We run and service assembly lines for display factories, and we build our own line equipment. Film pieces are still stuck on to display modules by hand, so we need an automatic, camera-guided film laminating machine.

1. Volume is 30 machines a year, in the middle price class.
2. The work is a 7-inch module: glass 152 x 120 x 3 mm, with a 130 x 100 mm frame behind it. One film piece, 44 x 32 mm, goes on the middle of the glass.
3. Pieces come die-cut on a liner up to 60 mm wide, in rolls up to 250 mm across on 76 mm cores.
4. One module at least every 8 s, with the piece within ±0.3 mm. Bad pieces must not reach a module.
5. Pressing force must be adjustable up to 120 N. The handling unit must reach 400 mm and carry 3 kg at the tool, for later jobs.
6. No oil or grease on the glass.
7. The machines stand end to end in lines that carry at 915 mm above the floor.
8. With doors shut, at most 1.8 m long, 1.1 m wide and 2.2 m high. At most 300 kg. Two people must be able to roll it into place.
9. Supply is 230 V single phase, at most 1,600 W, and air at 0.5 MPa.
10. Nobody may get to moving parts while they move. Approach distances follow ISO 13855. Our lines' fence circuit must connect.
11. The operator needs a camera picture and controls at the machine. Our stock monitors have VESA 100 mounts.
12. Our field crews must be able to repair every drive on site with bought spares, and exchange the handling unit without realigning its mount.
13. Our shop is a general machine and welding shop. There is no money for moulds or press tools, and two fitters build each machine.

# The design

## What the cell has to do

The cell peels a piece, looks at it, turns it true and presses it on. Three demands set the layout:

- **Pressing:** 120 N must not go into a conveyor belt.
- **Accuracy:** a freshly peeled piece lies slightly differently each time, so it is measured after pick-up.
- **Time:** module exchange should overlap the fetching of the next piece, to leave time for the camera.

## Layout and the options weighed

The feeder stands on the left, the camera in the middle and the conveyor on the right. The arm stands behind them, its shoulder at x 435, y 101 from the cabinet's left face and mid-depth. From there the pick is 261 mm away, the camera 225, the reject plate 333 and the module's centre 290, all within 400.

| Choice | Taken | Alternative and why it loses |
|---|---|---|
| Handling | Four-axis SCARA, 225 + 175 mm | A gantry needs 392 mm of travel from pick to module, and a bridge post beyond the conveyor, on the operator's open edge |
| Source of the arm | Built here from bought motors, reducers and bearings | A complete bought robot goes back to its supplier for deep repairs |
| Camera | Fixed, looking up at the held piece | A camera on the arm sees the module but not the piece under the pad |
| Pressing | Lift raises the module's nest off its pallet | Pressing on the pallet loads belt and balls, and a pallet is only roughly placed |
| Open conveyor side | Floor watched by scanners | The arm works 157 mm outside the guard's face, so it would cross a pane or light curtain there every cycle; the closed guard that the check below asks for stands beyond the conveyor |

## Peeling without losing the piece

The liner turns back round a stainless blade with a 0.5 mm edge. The piece runs on to a ribbed, coated platform 2 mm away. A fibre sensor halts the feed with 2 mm of the piece still on the liner, which keeps it from wandering before the pad takes it.

A stepper drives a 42 mm polyurethane roller. The take-up shaft turns 34/24 x 24/15 = 2.27 times as fast. At 20 mm bare diameter its surface runs 8% faster than the film, and the round belt slips as the waste roll grows. The reel's flanges are 63 mm apart and 280 mm across.

## The arm's axes

| Axis | Drive | Available | Asked |
|---|---|---|---|
| J1 | 200 W, 50:1 strain wave set | 0.64 x 50 = 32 N m from the motor; reducer 25 rated, 56 peak | About 1.36 kg m² stretched with 3 kg (estimate): 56 / 1.36 = 41 rad/s² |
| J2 | 200 W, 50:1 strain wave set | Reducer 16 N m rated, 34 peak | Less inertia than J1 |
| J3 | 100 W, belt 30:36, 16 mm lead | 0.32 x 1.2 x 2π / 0.016 = 151 N before losses, 120 rated | 120 N pressing; about 41 N to hold 3 kg, quill and tool |
| J4 | 100 W, belts 20:60 and 20:72 | 0.32 x 3 x 3.6 = 3.5 N m before losses | Turning the tool, and 120 x 0.016 / 2π = 0.3 N m from the screw while pressing |

Each driver's torque limit is set to its joint's peak. J3 has a holding brake, since it carries the weight. J4 has the same braked motor, 0.2 kg heavier than the plain one. Without it, only friction, which falls with wear, would hold the 41 x 0.016 / 2π = 0.1 N m with which the weight tries to screw the quill down when the power is off, and the tool could sink on to a hand. Both brakes hang on J3's brake output, so the controller switches J4's driver on before J3's, and J3's off if J4's faults.

Pressing at full reach tips the shoulder bearing with 120 x 0.4 = 48 N m. On its 66 mm roller circle that is 2 x 48 / 0.066 = 1.5 kN, against 22.3 kN static capacity.

The pad floats on four springs of 5.5 N/mm, preloaded to 44 N. It presses with 88 N at 2 mm and 120 N at 3.5 mm, within 5 mm of float, so force follows from height. Twelve 2 mm holes in the sponge face at 60 kPa hold 2.3 N; a film piece weighs under a gram.

## Holding the module still

A belt under one edge of the pallet drives it, and balls carry the other edge. The belt slips under stopped pallets. In the station, a lift with a round and a diamond pin raises the nest 3 mm clear of the pallet. Its twin 25 mm bores give 490 N at 0.5 MPa.

The next pallet waits 320 mm back. Exchange takes 1.5 s of travel and 1.0 s of lift. The arm is away for about 3.6 s, so the exchange costs no time.

## Keeping people away

The tool's corner sweeps 457 mm about J1. Two laser scanners hang under the cabinet with their beams at 75 mm, below the conveyor's foot plates. Estimated stopping time is 16.8 N m s / 32 N m = 0.52 s, plus 0.18 s for the switching chain.

The distance is 1,600 x 0.70 + (1,200 - 0.4 x 75) + 100 = 2,390 mm. With the sweep, the field's radius is 2,850 mm. Scanners, guard doors, stop buttons and the fence all drop two contactors and the air dump valve.

## Materials and processes for thirty a year

| Pieces | Material | Process and what it asks |
|---|---|---|
| Cabinet frame | S235 tube, 60 x 60 x 3 | Sawn and welded; nine drilled and tapped pads carry the table |
| Table | 6061 plate, 20 mm | Routed from tooling plate |
| Arm base and links | A356 | Sand cast: 1° draft, 2.5 mm stock on machined faces |
| Arm cover | PA12, 2.5 mm wall | Sintered, so no mould |
| Output hubs | C45 | Turned |
| Feeder plates, pedestal, brackets, pallets | 6061 | Milled |
| Guide rods | 42CrMo4 | Ground from tempered bar, nickel plated |
| Conveyor rails; guard | 6063 | Slotted profile, sawn; 40 mm square tube, welded |
| Panels, wells, screen box | DC01, 1.5 mm | Laser cut, the panels with air slots 4 mm wide; wells and box bent |
| Guard panes | Polycarbonate, 5 mm | Routed |
| Cabinet doors | Acrylic, 5 mm | Laser cut |
| Nest, belt bed | Phenolic laminate | Milled, routed |

Bought parts include the motors, reducer sets, crossed roller bearings, screw spline, cylinders, camera, controls and displays.

## Cables, assembly and service

Two keyed plugs feed the arm's back. One conduit takes its leads and air tubes over to the cover. Vacuum goes down the hollow quill. The ejector's air is taken before the lubricator, because its blow-off reaches the film.

The frame is welded first, then come controls, panels and table. Conveyor, guard, feeder, camera stand, pedestal and arm follow; feeder and arm are complete bench-built units. Roof and displays come last. The arm stands on four M8 screws, with one round and one diamond dowel, so a spare drops into the same place.

## Check against the brief

| Target | Verdict |
|---|---|
| 30 a year, middle price | Missed so far: the three castings need foundry patterns; not costed. Plastic parts need no moulds, and the panels' air slots need no forming tool, as louvres would. Will the buyer pay for patterns, or for milling the castings from solid? Whether two fitters can build each machine at that rate is to be worked out from assembly times |
| Module, film and roll | Roll met if the liner is at most half the web's thickness, since the waste roll has room for 180 mm; 63 mm between flanges. The nest fits a frame of exact size with 0.1 mm a side. The buyer must give the liner's thickness and the frame's tolerance, and the nest's pocket be sized to that |
| 8 s | To be tested; arm moves are budgeted at 4.6 s |
| ±0.3 mm | To be tested; the nest alone may take 0.1 mm, and more if the frame is undersize |
| Bad pieces kept off | Camera check and reject plate; detection to be tested |
| 120 N, 400 mm, 3 kg | Met: the links add up to 400 mm, and 3 kg with quill and tool asks 41 N of J3. Its rating leaves no margin on 120 N, but a press lasts 0.2 s and its peak is 350 N; the springs set the force from 44 N up, and at 400 mm only the conveyor side is clear of the guard |
| No oil or grease | To be tested: shoulder and elbow are sealed, but the greased screw stands over the work; if any grease falls, a catch ring must go on the quill below the nuts |
| 915 mm line | Met: belt and balls carry at 915 mm, and the conveyor's ends stand furthest out |
| 1.8 x 1.1 x 2.2 m | Met as drawn: 1.60 x 0.98 x 1.97; 1.04 m wide with the monitor swung furthest out. With the closed guard, length and width are still open |
| 300 kg | About 240 kg, estimated without the closed guard; to be weighed with it |
| Rolled in by two | Missed in part: the cabinet rolls, but the conveyor travels separately, and the scanners must come out first, since on the castors they hang only 8 mm above the floor. Wider foot plates with castors, level with the cabinet's, must let the conveyor roll in with it; their size and the castors' room to swing between the levelling feet are to be worked out |
| 1,600 W | To be measured; rated outputs total 1,270 W |
| Air at 0.5 MPa | Met: the lift gives 490 N at that pressure, against 120 N of pressing and the weight of nest and lift |
| ISO 13855, fence | Fence terminals fitted; stopping time must be measured on the first machine |
| Picture and controls, VESA 100 | Missed: they are fitted, but the drives stop while anyone stands at them. In place of the scanners, the guard must enclose reel and conveyor, with pallet tunnels and doors locked until the drives stand still, and displays and stop buttons must move outside it; tunnel length, width and weight are to be worked out |
| Field repair and exchange | Exchange met, as two dowels place the arm's base; repair missed in part: reducer sets, three pulleys and the screw spline are ordered with changes, and parts such as shafts, hubs and the drum are made here, so crews must stock them. Does the buyer accept such a kit in place of bought spares? |

These points stay open:

- As drawn, the scanners need free floor or a fence out to 2,850 mm. In a line the neighbouring machines stand inside that distance, so the field ends at them and the fence must close what lies behind. The touchscreen lies inside that field, so the operator presses start and has 15 s to walk out and leave the field clear for 2 s.
- The camera never sees the module, so nest wear becomes placing error, and so does any offset of the glass on its frame. The buyer must give that offset, and a wear limit for the nest is to be worked out from what it leaves of the 0.3 mm.
- The lift plate is 85 x 100 mm. Pressing beyond its edge would tip the nest, so later jobs near the glass edge need a larger plate, and pallets with a larger window than today's 96 x 110 mm.
- At full stretch the tool would strike the guard on the left, at the front and at the rear. The motion program's limits, which aren't in the model, must keep the tool's corners inside the guard there, and the arm parks with its elbow bent. A slip in the program could shatter acrylic, so the guard's panes are polycarbonate.

The model that follows doesn't have the closed guard or the conveyor's castors yet, and it keeps the castings and the home-made drive parts. Next:

1. Redraw the guard, with displays and stop buttons outside it; release waits for it.
2. Redraw the conveyor's feet; these hold up only their own parts.
3. Get the buyer's answers on patterns, spares, the liner's thickness, the frame's tolerance and the glass's offset; only the castings, the drives' home-made and altered parts, the spares list, the feeder's plate and take-up, and the nest wait for them.

design.py (build123d, millimetres) builds the pieces and their assembly, and ends with product, the parts list, where each made piece names the folder of its shop programs. Its other words: bodies: what moves as one, the first standing still; joins: how the copies of a body hold; joints: a tree, each at 0 in the pose drawn; stops: copies that meet at the end of a range; couples: gears, screws, belts and cables; followers: pushed along until they touch; springs: their two ends; cables: drawn only; order: each copy with the way it comes from, and how far; show: about six seconds of the product at work; yearly: how many are made in a year; spec: the ratings, loads, sizes and flows of such a product; drives: what moves each axis; tools: tool points with their payload; tolerances: datums, sizes and fits that matter, by piece. Part 1 of 7:

FILE: design.py
"""Automatic CCD film laminating machine: cabinet, guard, 400 mm SCARA, reel feeder, camera, pallet conveyor, displays.

x runs to the right from the cabinet's left face, y to the rear from its middle, z up from the floor.
"""
import functools
import math
from collections import namedtuple
from contextlib import contextmanager

from build123d import *


def both(half):
    return (-half, half)


def grid(xs, ys):
    return [(x, y) for x in xs for y in ys]


def polar(radius, angle):
    return (radius * math.cos(math.radians(angle)), radius * math.sin(math.radians(angle)))


def bolt_circle(diameter, count, start=0):
    return [polar(diameter / 2, start + 360 * k / count) for k in range(count)]


# ---- Belts. A wheel is (x, y, radius of the belt's pitch line), counter-clockwise round the loop; a negative radius runs on the back
TOOTH = {2: (0.25, 0.75, 0.4), 3: (0.38, 1.15, 0.8)}  # by pitch: land inside the pitch line, tooth depth, back outside it


def pitch_radius(pitch, teeth):
    return pitch * teeth / (2 * math.pi)


def belt_wraps(wheels):
    """For each wheel: the angle at which the belt meets it, the angle wrapped, and the straight run that follows."""
    leaves, runs = [], []
    for (ax, ay, ar), (bx, by, br) in zip(wheels, wheels[1:] + wheels[:1]):
        span = math.hypot(bx - ax, by - ay)
        leaves.append(math.atan2(by - ay, bx - ax) - math.acos((ar - br) / span))
        runs.append(math.sqrt(span ** 2 - (ar - br) ** 2))
    return [(leaves[k - 1], (leaves[k] - leaves[k - 1]) % math.copysign(2 * math.pi, w[2]), runs[k]) for k, w in enumerate(wheels)]


def belt_length(wheels):
    return sum(w[2] * wrap + run for w, (_, wrap, run) in zip(wheels, belt_wraps(wheels)))


def belt_centres(pitch, teeth, length):
    """The distance between two pulleys that a belt of this length gives."""
    centres = length / 2
    for _ in range(12):
        centres -= (belt_length([(0, 0, pitch_radius(pitch, teeth[0])), (centres, 0, pitch_radius(pitch, teeth[1]))]) - length) / 2
    return centres


# ---- Standards
PITCH = {2.5: 0.45, 3: 0.5, 4: 0.7, 5: 0.8, 6: 1, 8: 1.25, 10: 1.5, 12: 1.75, 16: 2, 20: 2.5}
CLEARANCE = {2.5: 2.9, 3: 3.4, 4: 4.5, 5: 5.5, 6: 6.6, 8: 9, 10: 11}
COUNTERBORE = {3: 6.5, 4: 8, 5: 10, 6: 11, 8: 15, 10: 18}
CAP_HEAD = {3: (5.5, 3, 2.5), 4: (7, 4, 3), 5: (8.5, 5, 4), 6: (10, 6, 5), 8: (13, 8, 6), 10: (16, 10, 8)}  # ISO 4762: across, high, key
BUTTON_HEAD = {3: (5.7, 1.65, 2), 4: (7.6, 2.2, 2.5), 5: (9.5, 2.75, 3), 6: (10.5, 3.3, 4), 8: (14, 4.4, 5)}  # ISO 7380
NUT = {"ISO4032 M4": (4, 7, 3.2), "ISO4032 M5": (5, 8, 4.7), "ISO4032 M6": (6, 10, 5.2), "ISO4032 M20": (20, 30, 18), "ISO4035 M16": (16, 24, 8), "ISO4032 M8": (8, 13, 6.8)}  # thread, flats, high
LOCK_NUT = {12: (1, 15, 2.5), 16: (1, 19, 2.5), 20: (1, 24, 3), 32: (1.5, 36, 4)}  # pitch, flats, high
CLINCH = {3: (4.2, 6.3, 1.5), 4: (5.4, 7.9, 2)}  # shank, body, high
RIVET_NUT = {5: (7, 10, 1, 5.6, 6.5, 12), 6: (9, 13, 1.5, 7.2, 10, 16.5)}  # hole, head, its height, neck, thread from and to
# Every screw in the robot, the tool and the drives, and every set screw, goes in with medium thread locker
# Cap screws are class 12.9 and button screws 10.9. In the reducers M3 is tightened to 2 N m, M4 to 5 and M5 to 9
BEARING = {"686": (6, 13, 5, 8.2), "698": (8, 19, 6, 11.5), "6800": (10, 19, 5, 12.9), "6900": (10, 22, 6, 13.8),
           "6001": (12, 28, 8, 17.1), "6903": (17, 30, 7, 21.2)}  # bore, outside, width, inner ring
LEAD_IN = 0.4  # chamfer on turned ends and on the mouths of seats
PRESS, K5 = 0.01, 0.005  # comes off a bearing's seat (N7); goes on a small bearing's journal
END_FLOAT = 0.5  # behind a floating bearing's outer ring, which slides in an H7 seat
SLIT = 1.5  # sawn into clamps
FLAT = 0.5  # milled on a shaft where a set screw bears
SLIP = 0.04  # comes off a shaft or spigot that is pushed in by hand

UP, DOWN, LEFT, RIGHT, FRONT, BACK = (0, 0, 1), (0, 0, -1), (-1, 0, 0), (1, 0, 0), (0, -1, 0), (0, 1, 0)
CUT = Mode.SUBTRACT

# ---- Materials and finishes
STEEL, SHEET, SHAFT_STEEL, STAINLESS = "mild steel S235", "steel DC01", "steel C45", "stainless steel 304"
ALLOY_STEEL = "alloy steel 42CrMo4"  # the bar comes quenched and tempered
ALU, PROFILE, CAST, ALU_SHEET = "aluminium 6061-T6", "aluminium 6063-T6", "aluminium A356", "aluminium 5052-H32"
ACRYLIC, POLYCARBONATE, ACETAL, LAMINATE = "acrylic", "PC", "acetal (POM)", "phenolic laminate"
BROWN, GREEN, NAVY, GREY, TEAL = "#7d5a3e paint", "#1f8c06 paint", "#3c3c80 paint", "#a8a8a6 paint", "#3a908d paint"
OLIVE, SLATE, STONE, DARK, VIOLET = "#77755a paint", "#8c92a4 paint", "#85827e paint", "#4b4b4b paint", "#5a58b0 paint"
PINK, BLUE, CREAM, SAGE = "#b07cae paint", "#0a6cd0 paint", "#e6e4bc paint", "#7c9c78 paint"
PANE = "#6c9cb0 clear"
SILVER, BRIGHT, BLACKENED, ZINC, BLACK, RUBBER = "aluminium", "bright steel", "blackened steel", "zinc steel", "black plastic", "black rubber"


# ---- Cabinet
WIDTH, DEPTH = 780, 700
TUBE, TUBE_WALL, TUBE_R = 60, 3, 7
FRAME_LOW, FRAME_TOP, PAD_T, TABLE_T = 128, 688, 8, 20
TABLE_LOW = FRAME_TOP + PAD_T
TABLE_TOP = TABLE_LOW + TABLE_T
OPENING_Z = (FRAME_LOW + TUBE, FRAME_TOP - TUBE)
POST_X, POST_Y = (TUBE / 2, WIDTH - TUBE / 2), both(DEPTH / 2 - TUBE / 2)
RAIL_Z = (FRAME_LOW + TUBE / 2, FRAME_TOP - TUBE / 2)
CORNER_PADS = grid(POST_X, POST_Y)
MIDDLE_PADS = [*grid([WIDTH / 2], POST_Y), *grid(POST_X, [0]), (WIDTH / 2, 0)]
FOOT_PLATE = (150, 70, 20)
FOOT_SPOT, CASTOR_SPOT = (30, 30), (122, 35)  # from the frame's corner
FOOT_D, FOOT_STEM = 60, (34, 165)
CASTOR_HOLES, CASTOR_DROP, CASTOR_TRAIL, CASTOR_WHEEL = grid(both(22), both(22)), 44, 25, 50
PANEL_W, PANEL_H, PANEL_T, PANEL_Z = 656, 436, 1.5, 408
PANEL_SCREWS, LUG = grid(both(320), both(208)), 20
VENT, VENT_PITCH, VENT_ROWS = (62, 4), 15, 12  # long, wide: too narrow for a fingertip to reach the fans' blades
FRONT_VENTS = grid((-239, -154, -69), [-123 + VENT_PITCH * k for k in range(VENT_ROWS)])
REAR_VENTS = grid((-248, -163, -78, 78, 163, 248), [-146 + VENT_PITCH * k for k in range(VENT_ROWS)])
SWITCH_SPOT, SWITCH_WELL, SWITCH_DEEP = (-254, 143), 86, 36
AIR_SPOT, AIR_WELL, AIR_DEEP = (121, -61), 204, 70
SWITCH_HOLES, AIR_HOLES, AIR_PORTS = grid(both(27.5), both(27.5)), grid(both(25), [40]), grid((-78, 76), [-54])
DRY_PORT = (-1, 7)  # behind the regulator: air without oil for the ejector
FAN_SPOTS, FAN_HOLES, INLET_SPOTS = grid(both(163), [-63.5]), bolt_circle(148.5, 4, 45)[::2], [(-302, -180), (-302, -140)]
FAN_T, FAN_TURN = 25, 10  # the turn brings two of its holes between the air slots
FLOOR_T, FLOOR_SCREWS = 1.5, grid((-200, 0, 200), POST_Y)
# Under each open side of the guard a safety scanner hangs head down through the cabinet's floor, in line with the castors
SCANNER_IN, SCANNER_Y, SCAN_Z, SCAN_FIELD = CASTOR_SPOT[0], 90, 75, 2850  # from the cabinet's side and middle; the beam's height; the stop field's radius about J1
SCANNER_W, SCANNER_HEAD_D, SCANNER_BODY, SCANNER_BEAM, SCANNER_HIGH = 80, 66, 45, 67, 95  # heights from its base
SCANNER_PILOT, SCANNER_SOCKET, SCANNER_SCREWS, SCANNER_LUG_T, SCANNER_GAP = (20, 4), (12, 18), grid(both(30), both(30)), 5, 3
BOARD_X, BOARD_W, BOARD_Z, BOARD_T = 360, 630, (192, 615), 4  # the mounting plate
BOARD_SCREWS, BOARD_WAYS, STAY = grid(both(306), (215, 400, 590)), grid(both(259), [247]), (25, 6)
BOARD_WAY_D, AIR_WAY_D, LEAD_WAY_D = 35, 14, 16  # holes for grommets
HATCH_Y, HATCH_Z, HATCH_T = (1, 286), (190, 626), 5  # a cabinet door, from the cabinet's middle
HATCH_MID = sum(HATCH_Z) / 2
HATCH_PIVOT, HATCH_PULL, HATCH_MAGNETS, HATCH_OPEN = (266, 13), (66, 0), grid([16], both(207)), 120
HINGE_HALF, HINGE_HIGH, HINGE_SCREWS = (HATCH_Z[1] - HATCH_Z[0]) / 2 - 0.2, 16, both(10)
HATCH_GAP, MAGNET_D = HATCH_Z[0] - OPENING_Z[0], 6  # washers above and below a door, picked to suit, take up the scatter of the welded frame
LOCK_SPOT, LOCK_TURN = (20, 180), 90  # in the doors before the mains gear
DOOR_STOP = (60, 22, 8)
PULL, PULL_CUT, PULL_CAP, PULL_RIBS = (43, 107), (35, 95), 8, (-11, -4, 4, 11)
TABLE_WAYS = {"robot": (449, 272), "encoder": (490, 267), "feeder": (320, -100), "guard": (490, -270), "switch": (78, 130),
              "front line": (707, -200), "rear line": (707, 200)}
WAY_D, CAMERA_SPOT, CAMERA_WINDOW = 30, (435, -124), 40
# Controls on the mounting plate: places along y and z
DRIVER_SPOTS, STEPPER_DRIVER_SPOT, SPEED_SPOT = grid((100, 150, 200, 250), [522]), (40, 522), (-20, 522)
SUPPLY_48_SPOT, SUPPLY_24_SPOT, LIGHT_SPOT, FILTER_SPOT = (-80, 522), (-135, 522), (-185, 522), (-238, 522)
DIN_Z, DIN_LONG, DUCT_Z, DUCT_LONG, DUCT_SCREWS = 350, 520, (418, 282), 540, grid((-250, 0, 250), [0])
DIN_Y = {"Circuit breaker": -220, "Contactor": -170, "Contactor-2": -120, "Safety relay": -75, "Safety relay-2": -40, "Safety relay-3": -5, "Logic controller": 75, "Terminal block": 195}
PANEL_EARTH, FRAME_EARTH_Z, TABLE_EARTH = (250, 130), 320, (600, 150)
VALVE_SPOT, EJECTOR_SPOT, EARTH_SPOT, PC_SPOT = (-130, 228), (20, 228), (180, 228), (625, 110)
VALVE_PITCH = 26
VALVES = [VALVE_PITCH * (k - 2.5) for k in range(6)]  # dump, four stoppers, lift


# ---- Pedestal. Its axes are the robot base's: x toward the front, about J1
J1_SPOT = (435, 101)
FOOT_X, FOOT_Y, FOOT_BEVEL = (-130, 52), both(70), 6
PEDESTAL_T, PEDESTAL_TOP, UPRIGHT_X, WEB_Z = 20, 1037, (-102, 24), (826, 926)
UPRIGHT_HIGH = PEDESTAL_TOP - TABLE_TOP - 2 * PEDESTAL_T
UPRIGHT_SCREWS, WEB_SCREWS, DOWEL, DOWEL_DEEP = grid(UPRIGHT_X, both(32)), grid([0], both(30)), (6, 20), 12
PEDESTAL_BOLTS, ROBOT_BOLTS, ROBOT_DOWELS = grid((-75, -3), both(55)), grid((-118, 40), both(60)), [(-80, -60), (0, 60)]

# ---- Robot. Heights are above the floor
INNER_ARM, OUTER_ARM = 225, 175
J1_POSE, J1_RANGE, J2_RANGE, J4_RANGE, STROKE, LIFT_LEFT, LEAD = -88.5, 132, 140, 360, 150, 10, 16
J2_POSE, J4_POSE = -40, 18  # the arm parks with its elbow bent: stretched, it would stand in the side pane
DRAFT, CORE_DRAFT = math.tan(math.radians(1)), math.tan(math.radians(1.5))
BASE_FOOT, BASE_TOP, BOX_TOP, BASE_WALL, BASE_WEB, BOX_WEB = 12, 131, 160, 5, 8, 16  # from the pedestal's top
COLUMN_D, BOX_X, MOTOR_WINDOW, BASE_EARTH = 100, (-128, -50.5), 62, (-70, 60)
BACK_WINDOW, BACK_HALF, BACK_SPAN, BACK_Z = (56, 72), 40, (-56, 92), 62
SOCKET_PLATE, SOCKET_PLATE_T, SOCKET_PLATE_SCREWS = ((-38, 10), (-41, 22.5)), 2, grid([5], (-30, -15, 5))
BACK_SCREWS, BACK_PLUGS, BACK_UNIONS, BACK_SOCKET = grid(both(34), (BACK_SPAN[0] + 6, BACK_SPAN[1] - 6)), [(-14, -21), (-14, 8)], [(20, z) for z in (-25, -5, 15)], (-6, 29)
PLUG_TURNS, PLUG_OUTLET = (0, -60), (0, -32, 31)  # the power plug's cable leaves downward, the encoder plug's beside it
LID_X, LID_T, CONDUIT_X, LID_SCREWS = (-146, -53), 3, -101, grid((-120, -80), both(41))
LID_WINDOW, HANGER, HANGER_SPOT = ((-120, -72), both(36)), (36, 8, 13), (-96, 28)
CELL_BOARD, CELL_BOARD_T, CELL_BOARD_SCREWS, CELL_PLUGS = (36, 76), 2.4, grid(both(13), [32]), grid([9], (-6, 2, 10, 18))
CAST_STOCK = 2.5  # on the machined faces of the castings
STOP_POST, STOP_D, STOP_HIGH, DOG_D, DOG_HIGH = (-62, 0), 18, 22, 14, 12
J1_DOGS = [polar(-STOP_POST[0], angle) for angle in both(30)]  # meet the post a degree past J1's range
J2_DOG = (83, 0)
FLANGE_Z, HOUSING_Z, J1_BEARING_Z, J1_SEAT_Z = PEDESTAL_TOP + BASE_TOP, 1185, 1212, 1189
INNER_Z, INNER_R = (1228, 1258), (51, 43)
J2_BEARING_Z, J2_SEAT_Z, ADAPTER_Z = 1259, 1294, (1297, 1314)
OUTER_Z, RIM_Z, NOSE_Z, KEEL_FLOOR = (1260, 1299), 1286, 1245, 1267
OUTER_R, COVER_SHIFT, KEEL_R, POCKET_R, POCKET_FROM = (45, 40), 2, 34, 27, 70
COVER_Z, SKIRT, COVER_WALL, STEP_Z, TURRET_Z, TURRET_R = (1291, 1501), 4, 2.5, (1332, 1317), 1451, 35
SLOPE = ((122, COVER_Z[1]), (218, 1369))
COVER_SCREW_Z, COVER_SCREW_X, SEAM_X, SEAM = 1295, (62, 162), (5, 57), (1, 0.5)  # the seams: wide, deep
USER_X, USER_T, USER_SCREWS, USER_UNIONS, USER_BUTTON, USER_SOCKET = (-26, 96), 3, grid((25, 90), both(25)), [(66, -10), (84, -10)], (39, 0), (66, 15)
DECK_Z, DECK_POSTS, DECK_FROM = (1315, 1323), grid((88, 146), both(32)), 32
POST_SPIGOT, POST_SUNK = (7, 2.5), 1  # on both ends of the deck's posts; how deep the motor's posts stand in the deck
J4_PLATE_T, J3_PLATE_Z, J3_POSTS, J4_SCREWS = 4, (1358, 1363), grid(both(14), both(28)), grid(both(12), both(27))
ROLL_BELT_Z, FIRST_BELT_Z, LIFT_BELT_Z = 1282.5, 1307, 1344.5
LIFT_TEETH, FIRST_TEETH, ROLL_TEETH = (30, 36), (20, 60), (20, 72)
J3_X = OUTER_ARM - belt_centres(3, LIFT_TEETH, 213)
COUNTER_X = OUTER_ARM - belt_centres(2, ROLL_TEETH, 248)
J4_X = COUNTER_X - belt_centres(2, FIRST_TEETH, 172)
LIFT_WHEELS = [(x, 0, pitch_radius(3, n)) for x, n in zip((J3_X, OUTER_ARM), LIFT_TEETH)]
FIRST_WHEELS = [(x, 0, pitch_radius(2, n)) for x, n in zip((J4_X, COUNTER_X), FIRST_TEETH)]
TENSIONER, TENSIONER_SLOT, TENSIONER_D, TENSIONER_Z = (125, 12.5), (10, 18), 16, (7, 24)  # on the back of the 250 belt; z from the pocket's floor
ROLL_WHEELS = [*[(x, 0, pitch_radius(2, n)) for x, n in zip((COUNTER_X, OUTER_ARM), ROLL_TEETH)], (*TENSIONER, -TENSIONER_D / 2 - TOOTH[2][2])]
QUILL_D, QUILL_LONG, QUILL_TOP, COLLAR_T, LOW_COLLAR_Z = 16, 373, 1515, 10, 1199
NUT_SCREWS, PULLEY_SCREWS, SPLINE_NUT_Z, BALL_NUT_Z = bolt_circle(56, 4, 45), bolt_circle(25, 4), (1222, 1273.5), (1298, 1338)
SPLINE_NUT_D, BALL_NUT_D, PILOT_DEEP, BUFFER_T = 36, 32, 3, 3
QUILL_FLAT, QUILL_FLAT_DEEP = (17, 27), 1  # from the quill's lower end: it clocks the tool, which hangs on its lower edge if the clamp eases
STOP_RING_HIGH = QUILL_TOP - COLLAR_T - BUFFER_T - (STROKE - LIFT_LEFT) - (LIFT_BELT_Z + 6.5)
# Strain wave sets: outside, width, bolt circle, teeth's circle, cup length, boss, its bore, its bolt circle, its screws and their thread
# At a friction of 0.15 the bosses hold 130 and 53 N m
Wave = namedtuple("Wave", "d wide circle teeth cup boss hole boss_circle screws thread")
WAVE_20, WAVE_17, BOSS_T = Wave(70, 7.5, 62, 50.8, 21.3, 32, 16, 24, 8, 5), Wave(60, 6.5, 54, 43.2, 21.4, 27.2, 11, 19, 6, 4), 4
# Crossed roller bearings: bore, outside, width, rollers' circle, screws, inner and outer bolt circle, thread
Roller = namedtuple("Roller", "hole d wide pitch screws inner outer thread")
ROLLER_35, ROLLER_25 = Roller(35, 95, 15, 66, 8, 45, 83, 4), Roller(25, 80, 12, 50, 6, 35, 67, 3)
HUB_FLANGE, HUB_T, CAP_D, CAP_T, ADAPTER_D = (56, 44), 4, (66, 54), 2, 79
SERVO_60_HOLES, SERVO_40_HOLES, SERVO_SHOULDER, SERVO_SHAFT = bolt_circle(70, 4, 45), bolt_circle(46, 2, 45), 8.8, 19.5
HOUSING_SCREWS, END_WASHER, SERVO_60_LONG = bolt_circle(82, 4), 3, 84
HOUSING_DOWELS, HOUSING_DOWEL, DOWEL_IN = bolt_circle(85, 2, 107), (5, 30), 7  # through the motor flange: they centre the joint on the base and take its torque
DOWEL_POSITION = 0.02  # the zone of their holes; each pair is reamed in one set-up
DOWEL_PLAY = 0.02  # motor flange and housing are reamed this much over, and are pushed on by hand
# Tool, from the suction face upward
TOOL_Z, PAD_SIZE, SUCTION_T, CHAMBER_T, TOOL_PLATE_T, TOOL_POST, HEAD_T, CLAMP_HIGH = 1050, (44, 32, 7), 8, 7, 10, 55, 13, 45
TOOL_SIZE, HEAD_SIZE, TOOL_POSTS, TOOL_SCREWS, CLAMP_FEET = 80, 54, grid(both(20), both(20)), grid(both(33), both(33)), grid([0], both(19))
CLAMP_X, CLAMP_HALF, CLAMP_FOOT, CLAMP_SCREWS, QUILL_FLOOR = (-19, 14), 14, (24, 8), grid([-13], (27, 38)), 5
# The pad floats on its posts: four springs of 5.5 N/mm hold it down with 44 N, and press with 88 N at PAD_PRESS
PAD_FLOAT, PAD_PRESS, SPRING_WIRE, SPRING_D, SPRING_COILS, SPRING_FREE, SPRING_FITTED = 5, 2, 1.4, 12, 6, 26, 24
POST_BUSH, FACE_T, PAD_HOLES, PAD_HOLE_D = (6, 8, 9, 1), 2, grid((-15, -5, 5, 15), (-9, 0, 9)), 1.5  # the bush: bore, outside, shank, flange


# ---- Feeder. x and y from the main plate's lower left corner as seen from the front, z toward the front from its web side
FEEDER_CORNER, FEEDER_BASE_T, FEEDER_W, PLATE_T, PLATE_HIGH, DECK_HIGH, NOTCH_X, SPAN = (60, -221), 12, 289, 16, 319, 242, 135, 201
FEEDER_BOLTS, PLATE_SCREWS, GUSSET_X, GUSSET = grid((60, 260), (25, 180)), grid((40, 135, 249), [-PLATE_T / 2]), (7, 282), (68, 58, 10)
REEL, REEL_D, REEL_FACES, REEL_T, REEL_SHAFT, HUB_SCREWS = (28, 512), 280, (-122, -59), 2, (-218, 54), bolt_circle(61, 4)
POST_W, POST_SPAN, POST_T, POST_SCREWS = 46, (257, 548), 20, grid((13, 43), (268, 299))
GUIDES, IDLERS, TIE_ROD = [(29, 284), (58, 253), (114, 253)], [(223, 204), (164, 199)], (174, 139)
WEB_MID, GUIDE_COLLAR_T = round(sum(REEL_FACES) / 2), 12
COLLAR_Z = (REEL_FACES[0] - GUIDE_COLLAR_T, REEL_FACES[1])  # slid along their rods into line with the reel's flanges
CORE_SEAT, PLUNGER_ANGLES, PLUNGER_LONG = (75.5, 12), (135, 315), 16
REEL_FLAT, REEL_FLAT_TURN, HUB_SET_TURN = 7.5, 225, 45  # the flat along the reel's shaft, from its axis: the hubs' set screws bear on it
DRAG_RODS, DRAG_OUT, SENSOR_ROD, SENSOR_LONG = grid((79, 94), [238]), 41, (119, 309), 190
SPARE_HOLES = [(100, 308), (100, 223), (260, 214), (279, 214)]  # for further rods
BAR, BAR_X, OUTER_T = 14, (145, 197, 257), 12
BARS = grid(BAR_X, [DECK_HIGH - BAR / 2])
PEEL_X, LANDING_X, PEEL_T, PEEL_Y, PEEL_SCREW_Y = (NOTCH_X, 235), (237, FEEDER_W), 6, (46, 152), (54, 144)
PEEL_LAND, PEEL_ANGLE = 0.5, 20
FEED, PINCH, TAKE_UP, JACK, STEPPER = (129, 173), (129, 139.2), (30, 103), (100, 47), (189, 55)
FEED_D, FEED_Z, PINCH_D, PINCH_Z, IDLER_D, IDLER_Z, ARM_T = 42, (-183, -24), 26, (-174, -35), 30, (-195, -17), 12
PINCH_ARM_Z = (PINCH_Z[0] - 1 - ARM_T, PINCH_Z[1] + 1)
STEPPER_HOLES, STEPPER_FLANGE, BLOCK_SCREWS, BLOCK_T = grid(both(34.8), both(34.8)), 12, grid(both(16), both(16)), 12
FEED_BELT_Z, ROUND_BELT_Z, SHAFT_END, GUARD_Z = 45, 57, 69, (71, 74)
FEED_TEETH, ROUND_R = (34, 24, 34), (15, 24)
FEED_WHEELS = [(*spot, pitch_radius(3, n)) for spot, n in zip((FEED, JACK, STEPPER), FEED_TEETH)]
ROUND_WHEELS = [(*spot, r) for spot, r in zip((TAKE_UP, JACK), ROUND_R)]
BELT_GUARD_WALL = [(236, 8, 0), (236, 208, 7), (75, 208, 7), (75, 133, 16), (0, 133, 7), (0, 8, 0)]  # outside corners and their radii
GUARD_WALL_T, BELT_GUARD_POSTS = 3, [(95, 196), (212, 150), (20, 30)]
CLIP_WIRE, CLIP_IN, CLIP_OUT, CLIP_R, CLIP_LONG = 2.5, 18, 6, 8, 185
CLIP_SET, CLIP_FREE, CLIP_KNEE_R = 2.4, 6, 40  # the leg leans in to a knee at the web's middle; free, it leans further, which gives 5 N there
CLIP_LEGS = (SPAN + WEB_MID + CLIP_OUT, CLIP_LONG - SPAN - WEB_MID - 4)
FIBRE_Z, DRAG_Z = WEB_MID - ARM_T, WEB_MID + 2  # slid along their rod on to the web
HOLDER_TILT, AMPLIFIER_X = -18, 240
PIECE_TAIL = 2  # the pieces lie lengthwise on the liner; this much of one is still on it when the feed halts
EYE = (PEEL_X[1] - PIECE_TAIL + PAD_SIZE[0], -WEB_MID)  # a fibre looks up through the platform, and halts the feed when a piece's edge covers it

# ---- Camera and reject stands
STAND_T, STAND_SCREWS, STAND_BOLTS = 12, grid(both(11), [0]), grid(both(20), [22])
CAMERA_POST, LIGHT_Z, CAMERA_Z, SLIDER_Z, SLIDER_T, CAMERA_SIZE = (426, -76), 934, (688, 730), (738, 852), 8, 29
SLIDER_HOLES, SLIDER_SLOTS, MOUNT_Z = grid([-10], range(805, 846, 10)), (3, 15), (718, 797)
REJECT_POST, REJECT_Z = (474, -230), 962


# ---- Conveyor. x from its middle
LINE_X, RAIL_HALF, LINE_Y, RAIL_LOW, SECTION, CARRY_Z = 707, 105, (-850, 750), 851, 40, 915
RAIL_MID, RAIL_TOP, LINE_MID = RAIL_LOW + SECTION / 2, RAIL_LOW + SECTION, sum(LINE_Y) / 2
INNER_FACE, OUTER_FACE = RAIL_HALF - SECTION / 2, RAIL_HALF + SECTION / 2
BELT_RAIL, END_BLOCK, LIP = 1450, 100, 4
LEG_Y, LEG_LONG, LEG_PLATE_T, LEG_CORES, LEG_FEET = both(630), 740, 12, grid(both(20), [0]), grid(both(70), [0])
LEG_LOW = RAIL_LOW - LEG_PLATE_T - LEG_LONG
STRIP, STRIP_T, BALL_PITCH, STRIP_SCREWS = 400, 15, 80, both(120)
STRIP_Y = [LINE_Y[0] + STRIP * (k + 0.5) for k in range(4)]
BELT_W, BELT_T, BED_SCREWS = 16, 2, (-600, -200, 200, 600)
END_D, END_IN, DRUM_D, DRUM, SNUB_D, SNUB_HALF = 64, 39, 72, (-709, 762), 28, 49
END_Z = CARRY_Z - BELT_T - END_D / 2
SNUB_Z = END_Z - END_D / 2 - BELT_T - SNUB_D / 2
LINE_WHEELS = [(LINE_Y[1] - END_IN, END_Z, (END_D + BELT_T) / 2), (LINE_Y[0] + END_IN, END_Z, (END_D + BELT_T) / 2), (DRUM[0] - SNUB_HALF, SNUB_Z, -(SNUB_D + BELT_T) / 2),
               (*DRUM, (DRUM_D + BELT_T) / 2), (DRUM[0] + SNUB_HALF, SNUB_Z, -(SNUB_D + BELT_T) / 2)]
DRIVE_T, DRIVE_Y, DRIVE_Z, SPACER_T, FLANGE_SCREWS, HANGER_SCREWS = 5, (-74, 59), (690, 849), 8, bolt_circle(64, 4), both(22)
TENSION_SCREWS = grid(both(33), both(30))  # clamp the drive in the plate's slots; the key passes outside the drum, for the upper two inside the belt and for the lower two outside it
DRUM_HALF, CROWN, NIP_GAP, NIP_T = 11, 0.3, 2, 25
DRUM_NIP_SCREWS, SNUB_NIP_SCREWS = grid(both(19), [50]), [(0, 20), (8, 19)]
RAIL_BLOCK_T, SUPPORT_Y, SUPPORT_X, SUPPORT_Z, SUPPORT_SCREWS = 12, both(318), (-60, 53), (832, 844), grid(both(40), [0])
STOP_BUTTON_Y, STOP_BOX, STOP_BOX_SCREWS = (-315, 205), (72, 38, 26), both(28)  # on the conveyor's open edge, facing the operator: by the touchscreen and by the station
# Pallets run toward the front. Stoppers: at the exit, before and behind the dog of the pallet in the station, and one that keeps the next pallet 66 off it
STOPPER_Y, STOPPER_Z, SENSOR_SPOT, STOPPER_SCREWS, STOPPER_STROKE = (-553, -22, 105, 298), 930, (38, 940), (-6, 44), 10
REED, STOPPER_REEDS, LIFT_REEDS = (5, 20, 4), [(-5, 13), (5, 23)], grid([-3], (786, 836))  # switches at both ends of each stroke
CYLINDER_HOLES = [(-12.75, 12.75), (12.75, -12.75)]
BRACKET_Z, BRACKET_T, BRACKET_STEP = (RAIL_LOW + 1, 952), 25, 13
PALLET_Y, PALLET_LONG, PALLET_Z, CARRIER_HALF, WINDOW = (-377, 0, 521), 254, (911, 919, 930), 94.5, (48, 55)
CARRIER_SCREWS, DOG_X, DOG_Y, DOG_TOP, NEST_PINS = grid(both(72), both(100)), (109, 124), (-17, 38), 942, grid(both(60), [0])
PALLET_RUN = 620  # in a line the pallets run on to the next conveyor
DOG_TAIL, KEY_LAND, NEST_HOLE_D = 99.5, 8, 7.5
NEST, PRODUCT, PRODUCT_BACK, LIFT_PINS = (145, 134, 17), (152, 120, 3), (130, 100, 3), grid([0], both(40))
NEST_LEAD_IN, PIN_SHANK = 1.5, (5, 8)
STOPPER_PORTS, LIFT_PORTS = (14, 44), (748, 800)
LIFT_X, LIFT_Z, LIFT_PLATE, LIFT_RANGE = (-25, 5, 30), (728, 852, 884, 900), (85, 100, 10), (-27, 23)


# ---- Guard
GUARD_W, GUARD_TOP, MEMBER, MEMBER_WALL, ROOF_T = 550, 1724, 40, 4, 2
GUARD_X, GUARD_Y = (MEMBER / 2, GUARD_W - MEMBER / 2), both(DEPTH / 2 - MEMBER / 2)
BAY_Z = (TABLE_TOP + MEMBER, GUARD_TOP - MEMBER)
SILL_BOLTS = {"Rear": grid((80, GUARD_W - 80), GUARD_Y[1:]), "Left": grid(GUARD_X[:1], (-270, -50)), "Right": grid(GUARD_X[1:], (-270, 150))}
ROOF_SCREWS = {"Front": grid((110, GUARD_W - 110), GUARD_Y[:1]), "Rear": grid((110, GUARD_W - 110), GUARD_Y[1:]),
               "Left": grid(GUARD_X[:1], both(150)), "Right": grid(GUARD_X[1:], both(150))}
STILE, PANE_T, PANE_IN, GROOVE, DOOR_GAP, DOOR_PIVOT, DOOR_OPEN = 30, 5, 2, 6, 2.5, 7, 100
DOOR_HIGH, FRONT_DOOR, SIDE_DOOR = BAY_Z[1] - BAY_Z[0] - 2, 231.5, 307
FRONT_PULL, SIDE_PULL = 134.5, 210
REAR_LAP, REAR_SCREWS = 24, grid((-190, 0, 190), both((BAY_Z[1] - BAY_Z[0]) / 2 + 13))
CATCH_IN, SWITCH_IN, CATCH_HIGH, SWITCH_GAP, CATCH_SCREWS = 46, 60, 14, 3, grid(both(17), [0])  # from the free edge
TOWER_SPOT, TOWER_D, TOWER_Z, TOWER_SCREWS = (470, -270), 70, (69, 129, 185, 241, 247), bolt_circle(54, 3, 90)

# ---- Displays
ARM_Z, ARM_POSE, SWIVEL_POSE = {"monitor": 1461, "touchscreen": 1161}, {"monitor": -20, "touchscreen": -24}, {"monitor": -42, "touchscreen": -72}
SADDLE_Z, SADDLE_SCREWS = (900, 1100, 1400, 1600), grid(both(14), [0])
ARM_PIVOT, ARM_LONG, ARM_HIGH, DROP, DROP_ROD, ROD_D = 37, 180, 18, 80, 131, 15
ARM_RANGE, SWIVEL_RANGE = {"monitor": (-92, 132), "touchscreen": (-88, 124)}, {"monitor": (-69, 116), "touchscreen": (-45, 144)}
BRACKET_SCREWS, TILT_RANGE = grid([0], both(32)), {"monitor": (-7, 22), "touchscreen": both(7)}  # at its stop the box stays 4 above the work
JOURNAL_D, JOURNAL_END = 12, DROP + ARM_HIGH / 2 + 0.1
TILT_X, CLAMP_NOSE, HAT_X, HAT_T, VESA = 13, 6, (27, 37), 1.5, grid(both(50), both(50))
HAT_W, HAT_RISE = 116, HAT_X[1] - HAT_X[0] - HAT_T
HAT_HALF = [(34, 0, 2 * HAT_T), (34, HAT_RISE, HAT_T), (60, HAT_RISE, 0)]  # the display plate's underside: corners and their radii
HAT = [(-y, z, r) for y, z, r in HAT_HALF[::-1]] + HAT_HALF
MONITOR, MONITOR_Y, SCREEN, SCREEN_Y = (380, 308, 22.5), -5, (340, 262), 2
BOX, BOX_T, BOX_SCREWS, LID_RETURN = (268, 234, 66), 1.5, grid(both(80), [-20]), 30
BOX_RIM, BOX_BACK_SCREWS = 20, grid((-124, 0, 124), both(108))
DISPLAY_INLET = (72, 40)  # where the cable enters the back
PANEL_SPOT, PANEL_CUT, PANEL_DEEP, BUTTON_SPOTS = (0, 32), (192, 138), 30, grid(both(50), [-83])


# ---- Cables and tubes
BEND, CONDUIT_D, UNDER_TABLE = 3.6, 34.5, 650  # a bend's radius in diameters; the height at which cables cross the cabinet
MAINS_D, LINK_D = 7.5, 5  # in the cabinet: 3 x 1.5 mm2; 2 x 0.75 mm2 for 24 and 48 V, and control cables
MOTOR_D, LEAD_D = 6, 3.8  # 4 x 0.5 mm2, screened, for flexing; encoder, brake and signal leads of 0.14 to 0.25 mm2
TRUNK_D = (13, 9)  # from the cabinet to the robot's plugs: 16 x 0.5 mm2, and eight pairs of 0.14 mm2, both screened
LOOM, CELL_LOOM = bolt_circle(17, 10), bolt_circle(4, 3)  # side by side in the conduit, thick and thin in turn
POWER, SIGNAL, AIR, EARTH = RUBBER, "#8c9094 plastic", "#a8c8e0 plastic", "#8cb820 plastic"


# ======================================================================== Features
def at(x=0, y=0, z=0, up=UP, turn=0):
    """A place whose z axis points along up, turned about that axis. Lying places keep their y axis upright."""
    across = {UP: RIGHT, DOWN: RIGHT, FRONT: RIGHT, BACK: LEFT, RIGHT: BACK, LEFT: FRONT}[up]
    return Plane((x, y, z), across, up).location * Rot(0, 0, turn)


CENTRE = [(0, 0)]


def prism(sketch, z, mode=Mode.ADD, on=Location()):
    """A sketch extruded between two heights of the place on."""
    extrude(on * Pos(0, 0, z[0]) * sketch, amount=z[1] - z[0], dir=Plane(on).z_dir, mode=mode)


def outline(*corners):
    """A closed sketch through corners (x, y) or (x, y, radius)."""
    if sum(a[0] * b[1] - b[0] * a[1] for a, b in zip(corners, corners[1:] + corners[:1])) < 0:
        corners = corners[::-1]
    with BuildSketch() as sketch:
        Polygon(*[c[:2] for c in corners], align=None)
        for x, y, radius in [c for c in corners if len(c) == 3 and c[2]]:
            fillet(sketch.vertices().sort_by_distance((x, y, 0))[0], radius)
    return sketch.sketch


def block(x, y, z, mode=Mode.ADD, r=0, bevel=0, on=Location()):
    """A box between two values on each axis; its upright edges rounded by r or cut by bevel."""
    with BuildSketch() as sketch:
        with Locations((sum(x) / 2, sum(y) / 2)):
            Rectangle(abs(x[1] - x[0]), abs(y[1] - y[0]))
        if r:
            fillet(sketch.vertices(), r)
        if bevel:
            chamfer(sketch.vertices(), bevel)
    prism(sketch.sketch, sorted(z), mode, on)


def rod(d, z, spots=CENTRE, on=Location(), mode=Mode.ADD):
    with Locations(*[on * Pos(x, y, sum(z) / 2) for x, y in spots]):
        Cylinder(d / 2, abs(z[1] - z[0]), mode=mode)


def bore(d, z, spots=CENTRE, on=Location()):
    rod(d, z, spots, on, CUT)


def cone(d, z, spots=CENTRE, on=Location(), mode=Mode.ADD):
    (low, d_low), (high, d_high) = sorted(zip(z, d))
    with Locations(*[on * Pos(x, y, (low + high) / 2) for x, y in spots]):
        Cone(d_low / 2, d_high / 2, high - low, mode=mode)


def seat(d, mouth, floor, spots=CENTRE):
    """A fitting bore with a lead-in at its mouth."""
    bore(d, (mouth, floor), spots)
    cone((d + 2 * LEAD_IN, d), (mouth, mouth + math.copysign(LEAD_IN, floor - mouth)), spots, mode=CUT)


def slot(width, a, b, z, mode=CUT, on=Location()):
    with BuildSketch() as sketch:
        SlotCenterPoint(((a[0] + b[0]) / 2, (a[1] + b[1]) / 2), b, width)
    prism(sketch.sketch, z, mode, on)


def hexagon(flats, z, mode=Mode.ADD, on=Location()):
    prism(outline(*bolt_circle(flats / math.cos(math.pi / 6), 6)), z, mode, on)


def link_outline(x0, r0, x1, r1):
    """Two circles on the x axis and their common tangents."""
    angle = math.degrees(math.acos((r0 - r1) / (x1 - x0)))
    (ax, ay), (bx, by) = polar(r0, angle), polar(r1, angle)
    with BuildSketch() as sketch:
        with BuildLine():
            ThreePointArc((x0 + ax, ay), (x0 - r0, 0), (x0 + ax, -ay))
            Line((x0 + ax, -ay), (x1 + bx, -by))
            ThreePointArc((x1 + bx, -by), (x1 + r1, 0), (x1 + bx, by))
            Line((x1 + bx, by), (x0 + ax, ay))
        make_face()
    return sketch.sketch


def blend(low, high, z, mode=Mode.ADD):
    """A ruled loft between two sketches at two heights: a wall with draft."""
    loft([(Pos(0, 0, z[0]) * low).face(), (Pos(0, 0, z[1]) * high).face()], ruled=True, mode=mode)


def spun(*corners, on=Location(), mode=Mode.ADD):
    """A section of corners (radius, z) revolved about z."""
    revolve((on * Plane.XZ.location * outline(*corners)).faces(), Axis(on.position, Plane(on).z_dir), mode=mode)


def turned(start, outside, inside=()):
    """A lathe piece from z = start: steps (diameter, up to z) outside and inside, with a lead-in on each edge."""
    def stairs(steps):
        lows = [start] + [z for _, z in steps[:-1]]
        return [Vector(d / 2, h) for (d, z), low in zip(steps, lows) for h in (low, z)]
    points = stairs(outside) + stairs(inside or [(0, outside[-1][1])])[::-1]
    corners = []
    for before, here, after in zip(points[-1:] + points, points, points[1:] + points[:1]):
        into, out = here - before, after - here
        if here.X and into.cross(out).Z > 0 and min(into.length, out.length) > 3 * LEAD_IN:
            corners += [here - into.normalized() * LEAD_IN, here + out.normalized() * LEAD_IN]
        else:
            corners.append(here)
    spun(*[(p.X, p.Y) for p in corners])


def square_tube(size, wall, radius, length):
    block(both(size / 2), both(size / 2), (0, length), r=radius)
    block(both(size / 2 - wall), both(size / 2 - wall), (0, length), CUT, r=max(radius - wall, 0))


def set_screw_flats(d, z):
    """Two flats at a right angle on a shaft about z."""
    for angle in (0, 90):
        block((d / 2 - FLAT, d), both(d), z, CUT, on=at(turn=angle))


def pan(x, y, t, flanges, short=0):
    """A sheet with its underside on z = 0, and flanges {side: height} bent up at a radius of t. x, y: outside sizes."""
    flat_x = (x[0] + 2 * t * (LEFT in flanges), x[1] - 2 * t * (RIGHT in flanges))
    flat_y = (y[0] + 2 * t * (FRONT in flanges), y[1] - 2 * t * (BACK in flanges))
    block(flat_x, flat_y, (0, t))
    for side, height in flanges.items():
        edge, along = {LEFT: (flat_x[0], flat_y), RIGHT: (flat_x[1], flat_y), FRONT: (flat_y[0], flat_x), BACK: (flat_y[1], flat_x)}[side]
        middle = (edge, sum(along) / 2, 0) if side[0] else (sum(along) / 2, edge, 0)
        section = outline((-t, 0), (2 * t, 0, 2 * t), (2 * t, height), (t, height), (t, t, t), (-t, t))
        prism(section, both((along[1] - along[0]) / 2 - short), on=Plane(middle, side, Vector(side).cross(Vector(UP))).location)


def belt_point(wheels, s, out):
    """The point s along the pitch line and out outside it."""
    s %= belt_length(wheels)
    for (x, y, r), (meets, wrap, run) in zip(wheels, belt_wraps(wheels)):
        if s <= r * wrap + run:
            angle, past = meets + min(s, r * wrap) / r, max(s - r * wrap, 0)
            return (x + (r + out) * math.cos(angle) - past * math.sin(angle), y + (r + out) * math.sin(angle) + past * math.cos(angle))
        s -= r * wrap + run


def belt_line(wheels, out):
    arcs = [[(x + (r + out) * math.cos(meets + wrap * f), y + (r + out) * math.sin(meets + wrap * f), 0) for f in (0, 0.5, 1)]
            for (x, y, r), (meets, wrap, _) in zip(wheels, belt_wraps(wheels))]
    return Wire([edge for arc, following in zip(arcs, arcs[1:] + arcs[:1])
                 for edge in (Edge.make_three_point_arc(*arc), Edge.make_line(arc[2], following[0]))])


def toothed_belt(wheels, pitch, width):
    land, depth, back = TOOTH[pitch]
    count = round(belt_length(wheels) / pitch)
    step = belt_length(wheels) / count
    tooth = [(-0.27, -land), (-0.14, -land - depth), (0.14, -land - depth), (0.27, -land)]
    inside = Wire.make_polygon([(*belt_point(wheels, (k + u) * step, out), 0) for k in range(count) for u, out in tooth])
    prism(Face(belt_line(wheels, back), [inside]), both(width / 2))


def pulley_places(wheels, pitch):
    """Each pulley turned so that a groove takes a tooth of the belt."""
    step, s, places = belt_length(wheels) / round(belt_length(wheels) / pitch), 0, []
    for (x, y, r), (meets, wrap, run) in zip(wheels, belt_wraps(wheels)):
        places.append(at(x, y, turn=math.degrees(meets + (-s % step) / r)))
        s += r * wrap + run
    return places


def toothed_pulley(pitch, teeth, width, hole, hub=None, flanges=2):
    """A flanged pulley about the belt's middle plane; hub: (diameter, its far end). A single flange lies below."""
    land, depth, _ = TOOTH[pitch]
    tip, half = pitch_radius(pitch, teeth) - land, width / 2 + 0.5
    groove = [(-0.33, tip), (-0.2, tip - depth - 0.1), (0.2, tip - depth - 0.1), (0.33, tip)]
    prism(outline(*[polar(r, 360 * (k + u) / teeth) for k in range(teeth) for u, r in groove]), both(half + 1))
    for side in both(1)[:flanges]:
        rod(round(2 * tip + 4), (side * half, side * (half + 1)))
    if hub:
        rod(hub[0], (math.copysign(half + 1, hub[1]), hub[1]))
    bore(hole, both(40))


# ======================================================================== Parts list, screwed joints and order of assembly
PIECES, MAKERS, PLACES, BODIES = {}, {}, {}, {"frame": []}
HOLES, JOINS, JOINTS, COUPLES, STOPS, SPRINGS, DRIVES, ORDER = [], [], [], [], [], [], [], []
BENCH = [ORDER]  # the steps of the group that is being built stand last
# A screw's hole: place has z = 0 on the tapped piece and z toward the head, which bears at grip; reach is the tip's depth
ScrewHole = namedtuple("ScrewHole", "place d pitch grip reach sunk through into")


def listed(entry):
    def enter(function):
        name = function.__name__[len("make_"):].replace("_", " ").capitalize()
        PIECES[name] = dict(entry) if "bought" in entry else {"folder": function.__name__[len("make_"):], **entry}
        MAKERS[name] = function
        return function
    return enter


def anodised(colour):
    return f"{colour.split()[0]} anodised aluminium"


def made(material, finish, **more):
    return listed({"material": material, "finish": finish, **more})


def bought(what, material, finish, grams, **more):
    return listed({"bought": what, "material": material, "finish": finish, "grams": grams, **more})


def standard(name, what, function, *sizes, **more):
    PIECES[name], MAKERS[name] = {"bought": what, **more}, functools.partial(function, *sizes)
    return name


def thread(d, z, male=True, pitch=None):
    return {"male": male, "d": d, "pitch": pitch or PITCH[d], "from": [0, 0, z[0]], "to": [0, 0, z[1]]}


def point(place, x=0, y=0, z=0):
    return [round(v, 4) for v in (place * Pos(x, y, z)).position]


def direction(place, way=UP):
    return [round(v, 6) for v in (place * Pos(*way)).position - place.position]


def put(names, places, way=UP, travel=60, body="frame", singly=False, then=(), **more):
    """A step of assembly: a copy of each name at each place, coming from way (in the place's axes). Several names: one unit.
    then: further moves on its way out, in the machine's axes."""
    names = [names] if isinstance(names, str) else names
    bodies = [body] * len(names) if isinstance(body, str) else body
    steps, new = {}, []
    for k, place in enumerate(places if isinstance(places, list) else [places]):
        key = k if singly or len(names) > 1 else tuple(direction(place, way))
        out = direction(place, way)
        route = {"path": [[travel * v for v in out], *then]} if then else {"from": out, "travel": travel}
        step = steps.setdefault(key, {"put": [], **(more or route)})
        for name, carrier in zip(names, bodies):
            PLACES.setdefault(name, []).append(place)
            new.append(f"{name}-{len(PLACES[name])}")
            step["put"].append(new[-1])
            BODIES.setdefault(carrier, []).append(new[-1])
    for step in steps.values():
        BENCH[-1].append(step if BENCH[-1] else {"put": step["put"]})
    return new


@contextmanager
def group(name, way=UP, travel=100, **more):
    """What is put inside is built on the bench, and then comes in as one."""
    BENCH.append([])
    yield
    steps = BENCH.pop()
    there = any("put" in step for step in BENCH[-1])
    BENCH[-1].extend([{"group": name, "steps": steps}, {"put": ["@" + name], **((more or {"from": way, "travel": travel}) if there else {})}])


def last(name):
    return f"{name}-{len(PLACES[name])}"


def join(kind, these, other):
    JOINS.extend([copy, other, kind] for copy in these)


def tap(d, reach, places, into, pitch=None):
    HOLES.extend(ScrewHole(place, d, pitch or PITCH[d], 0, reach, 0, (), into) for place in places)


def drill(d, deep, places, into):
    HOLES.extend(ScrewHole(place, d, 0, 0, deep, 0, (), into) for place in places)

def screw(d, length, face, spots, through, into, grip, sunk=0, head="Cap", body="frame", then=()):
    """Screws at spots of face, the face of the tapped piece. The heads bear grip above it, in counterbores sunk deep."""
    through = (through,) if isinstance(through, str) else through
    iso, function = {"Cap": ("ISO4762", make_cap_screw), "Button": ("ISO7380", make_button_screw)}[head]
    name = standard(f"{head} screw M{d}x{length}", f"{iso} M{d}x{length}", function, d, length, finish=BLACKENED)
    HOLES.extend(ScrewHole(face * Pos(x, y), d, PITCH[d], grip, length - grip, sunk, through, into) for x, y in spots)
    return put(name, [face * Pos(x, y, grip) for x, y in spots], travel=length + sunk + 2, body=body, then=then)


def set_screw(d, length, tip, into, wall, body="frame"):
    """A set screw with its tip at the place tip, through a wall of that thickness."""
    name = standard(f"Set screw M{d}x{length}", f"ISO4026 M{d}x{length}", make_set_screw, d, length, finish=BLACKENED)
    tap(d, wall + 0.2, [tip * Pos(0, 0, wall + 0.2)], into)
    return put(name, tip * Pos(0, 0, length), travel=wall + 2, body=body)


def nuts(what, places, body="frame", travel=30):
    return put(standard(f"Nut {what.split()[1]}", what, make_nut, *NUT[what]), places, travel=travel, body=body)


def lock_nuts(d, places, body="frame"):
    pitch, flats, high = LOCK_NUT[d]
    name = standard(f"Lock nut M{d}", f"hex lock nut M{d}x{pitch}, {flats} across flats, {high} high", make_nut, d, flats, high,
                    material="brass", finish="nickel", grams=round(0.06 * flats * high), threads=[thread(d, (0, high), False, pitch)])
    put(name, places, travel=20, body=body)


def clinch_nuts(d, face, spots, sheet, thick, body="frame"):
    """Self-clinching nuts behind spots of a sheet's face."""
    drill(CLINCH[d][0], thick, [face * Pos(*s) for s in spots], sheet)
    name = standard(f"Clinch nut M{d}", f"CLINCH M{d}", make_clinch_nut, d)
    join("press", put(name, [face * at(*s, -thick, DOWN) for s in spots], travel=10, body=body), last(sheet))


def rivet_nuts(d, places, tube):
    """Blind rivet nuts, set in the wall of the copy tube."""
    hole, _, _, _, start, end = RIVET_NUT[d]
    drill(hole, d, places, tube.rsplit("-", 1)[0])
    name = standard(f"Rivet nut M{d}", f"blind rivet nut M{d}, flat head, sheet {'0.5-3' if d == 5 else '3-5.5'}, steel", make_rivet_nut, d,
                    material="steel", finish=ZINC, grams=round(0.003 * hole ** 2 * end, 1), threads=[thread(d, (-start, -end), False)])
    join("crimp", put(name, places, travel=20), tube)  # drawn before its neck folds behind the wall


def sleeves(places, piece):
    """Split steel sleeves in plastic, so that M6 screws clamp through metal."""
    name = standard("Compression sleeve", "split compression limiter for M6, 8 x 10", make_washer, 6.4, 8.08, 10, material="spring steel", finish=ZINC, grams=1.5)
    drill(8, 10, [place * Pos(0, 0, 10) for place in places], piece)
    join("press", put(name, places, travel=25), last(piece))


def bearing(size, place, outer, inner, way=UP, travel=20):
    """A ball bearing standing on place, its rings on the bodies outer and inner."""
    rings = [standard(f"Bearing {size} {ring} ring", f"BEARING {size}", make_bearing_ring, size, ring) for ring in ("outer", "inner")]
    return put(rings, place, way, travel, [outer, inner])


def o_ring(inside, cord, place, body="frame"):
    return put(standard(f"Sealing ring {inside}", f"ORING {inside}x{cord}", make_o_ring, inside, cord), place, body=body)


def grommets(hole, thick, places, body="frame"):
    """Rubber grommets, buttoned in from the side of each place's z."""
    name = standard(f"Grommet {hole}x{thick:g}", f"rubber grommet for a {hole} mm hole in {thick:g} mm", make_grommet, hole, thick, material="rubber", finish=RUBBER, grams=2)
    put(name, places, travel=12, body=body)


def joint(name, kind, on, place, limits=None, way=UP, moves=None, **more):
    JOINTS.append({"name": name, "type": kind, "on": on, "moves": moves or name, "at": point(place), "axis": direction(place, way),
                   **({"range": list(limits)} if limits else {}), **more})


def holes_of(name, solid):
    """The screw holes that meet this piece, each with its place in the piece's own axes."""
    box, found = solid.bounding_box(), {}
    for hole in [h for h in HOLES if name == h.into or name in h.through]:
        for place in [copy.inverse() * hole.place for copy in PLACES[name]]:
            ends = [point(place, z=z) for z in ((-0.1, -hole.reach) if name == hole.into else (0.1, hole.grip))]
            if all(min(a, b) <= high and max(a, b) >= low for a, b, low, high in zip(*ends, box.min, box.max)):
                found[tuple(round(v, 2) for end in ends for v in end)] = hole._replace(place=place)
    return list(found.values())


def screw_holes(part, name):
    """Clearance holes, counterbores and tapped holes for the screws that pass or enter this piece."""
    solid, cutters, threads = part.part, [], []
    for hole in holes_of(name, solid):
        if not hole.pitch:
            steps = [(hole.d, -hole.reach, 0)]
        elif name == hole.into:
            tapped = hole.reach + 2 * hole.pitch
            drilled = tapped + 2 * hole.pitch
            metal = [z / 4 for z in range(1, round(4 * (drilled + 0.3 * hole.d + 1)) + 1)]
            deep = [z for z in metal[::-1] if z == metal[-1] or z <= tapped]
            ends = next((z for z in deep if all(solid.is_inside(point(hole.place, x, y, -z)) for x, y in bolt_circle(0.95 * hole.d, 3))), hole.reach)
            steps = [(hole.d, -tapped, 0), (hole.d - hole.pitch, -drilled, -tapped)] if ends == metal[-1] else [(hole.d, -metal[-1], 0)]
            threads.append({"male": False, "d": hole.d, "pitch": hole.pitch, "from": point(hole.place), "to": point(hole.place, z=-min(ends, tapped))})
        else:
            steps = [(CLEARANCE[hole.d], 0, hole.grip)] + [(COUNTERBORE[hole.d], hole.grip, hole.grip + hole.sunk)] * bool(hole.sunk)
        cutters += [Solid.make_cylinder(d / 2, high - low, Plane(hole.place).offset(low)) for d, low, high in steps]
    add(cutters, mode=CUT)
    if threads:
        PIECES[name]["threads"] = [t for t in PIECES[name].get("threads", []) if t not in threads] + threads


def copies(name):
    piece = MAKERS[name]()
    return [place * piece for place in PLACES[name]]


# ======================================================================== Standard parts
def make_cap_screw(d, length):
    across, high, key = CAP_HEAD[d]
    with BuildPart() as part:
        spun((0, -length), (0.38 * d, -length), (d / 2, 0.12 * d - length), (d / 2, 0), (across / 2, 0), (across / 2, high), (0, high))
        hexagon(key, (0.45 * high, high), CUT)
    return part.part


def make_button_screw(d, length):
    across, high, key = BUTTON_HEAD[d]
    with BuildPart() as part:
        spun((0, -length), (d / 2, -length), (d / 2, 0), (across / 2, 0), (0.46 * across, 0.4 * high), (0.27 * across, high), (0, high))
        hexagon(key, (0.4 * high, high), CUT)
    return part.part


def make_set_screw(d, length):
    with BuildPart() as part:
        spun((0, -length), (0.38 * d, -length), (d / 2, 0.12 * d - length), (d / 2, 0), (0, 0))
        hexagon(d / 2, (-0.4 * min(length, 1.25 * d), 0), CUT)
    return part.part


def make_nut(d, flats, high):
    with BuildPart() as part:
        hexagon(flats, (0, high))
        bore(d, (0, high))
    return part.part


def make_pin(d, length):
    with BuildPart() as part:
        rod(d, (0, length))
    return part.part


def make_grooved_pin(d, length):
    # Its raised grooves, which grip a drilled hole, are drawn as a swelling
    with BuildPart() as part:
        spun((0, 0), (d / 2 + 0.04, 0), (d / 2, length / 2), (d / 2, length - 1), (d / 2 - 0.6, length), (0, length))
    return part.part


def grooved_pin(name, d, length):
    return standard(name, f"half-length grooved pin ISO 8745 {d} x {length}", make_grooved_pin, d, length, material="steel", finish=BRIGHT, grams=round(0.006 * d * d * length))


def make_clinch_nut(d):
    shank, across, high = CLINCH[d]
    with BuildPart() as part:
        rod(across, (0, high))
        rod(shank, (-0.9, 0))
        bore(d, (-0.9, high))
    return part.part


def make_rivet_nut(d):
    hole, head, high, neck, start, end = RIVET_NUT[d]
    with BuildPart() as part:
        rod(head, (0, high))
        rod(hole, (-end, 0))
        bore(d, (-end, 0))
        bore(neck, (-start, high))
    return part.part


def make_insert():
    with BuildPart() as part:
        rod(4, (-4, 0))
        bore(3, (-4, 0))
    return part.part


def make_washer(inside, outside, thick):
    with BuildPart() as part:
        rod(outside, (0, thick))
        bore(inside, (0, thick))
    return part.part


def make_grommet(hole, thick):
    r = hole / 2
    with BuildPart() as part:
        spun((r - 2.5, 1.5), (r + 2, 1.5), (r + 2, 0), (r, 0), (r, -thick), (r + 1, -thick), (r - 0.5, -thick - 2), (r - 2.5, -thick - 2))
    return part.part


def make_bearing_ring(size, ring):
    inside, outside, width, split = BEARING[size]
    return make_washer(inside, split, width) if ring == "inner" else make_washer(split + 0.1, outside, width)


def make_o_ring(inside, cord):
    with BuildPart() as part:
        Torus((inside + cord) / 2, cord / 2)
    return part.part


# ======================================================================== Cabinet


@made(STEEL, BROWN)
def make_frame_post():
    with BuildPart() as part:
        square_tube(TUBE, TUBE_WALL, TUBE_R, FRAME_TOP - FRAME_LOW)
    return part.part


@made(STEEL, BROWN)
def make_frame_rail():
    # upper front and rear rails, and the bearer under the table
    with BuildPart() as part:
        square_tube(TUBE, TUBE_WALL, TUBE_R, WIDTH - 2 * TUBE)
    return part.part


@made(STEEL, BROWN)
def make_frame_sill():
    # lower front and rear rails, drilled for the floor's rivet nuts
    with BuildPart() as part:
        square_tube(TUBE, TUBE_WALL, TUBE_R, WIDTH - 2 * TUBE)
        screw_holes(part, "Frame sill")
    return part.part


@made(STEEL, BROWN)
def make_frame_side_rail():
    # with holes for the pivots of two doors
    with BuildPart() as part:
        square_tube(TUBE, TUBE_WALL, TUBE_R, DEPTH - 2 * TUBE)
        bore(5.5, (-TUBE_WALL, 0), grid([TUBE / 2 - HATCH_PIVOT[1]], both(HATCH_PIVOT[0])), at(0, TUBE / 2, DEPTH / 2 - TUBE, BACK))
    return part.part


@made(STEEL, BROWN)
def make_foot_plate():
    # turned over for the other hand
    with BuildPart() as part:
        block((0, FOOT_PLATE[0]), (0, FOOT_PLATE[1]), both(FOOT_PLATE[2] / 2), r=2)
        screw_holes(part, "Foot plate")
    return part.part


@made(STEEL, BROWN)
def make_table_pad():
    with BuildPart() as part:
        block(both(TUBE / 2), both(TUBE / 2), (0, PAD_T), r=TUBE_R)
        screw_holes(part, "Table pad")
    return part.part


@made(STEEL, BROWN)
def make_panel_lug():
    with BuildPart() as part:
        block(both(LUG / 2), both(LUG / 2), (-LUG, 0))
        screw_holes(part, "Panel lug")
    return part.part


@made(STEEL, BROWN)
def make_door_stop():
    with BuildPart() as part:
        block(both(DOOR_STOP[0] / 2), both(DOOR_STOP[1] / 2), (-DOOR_STOP[2], 0))
    return part.part
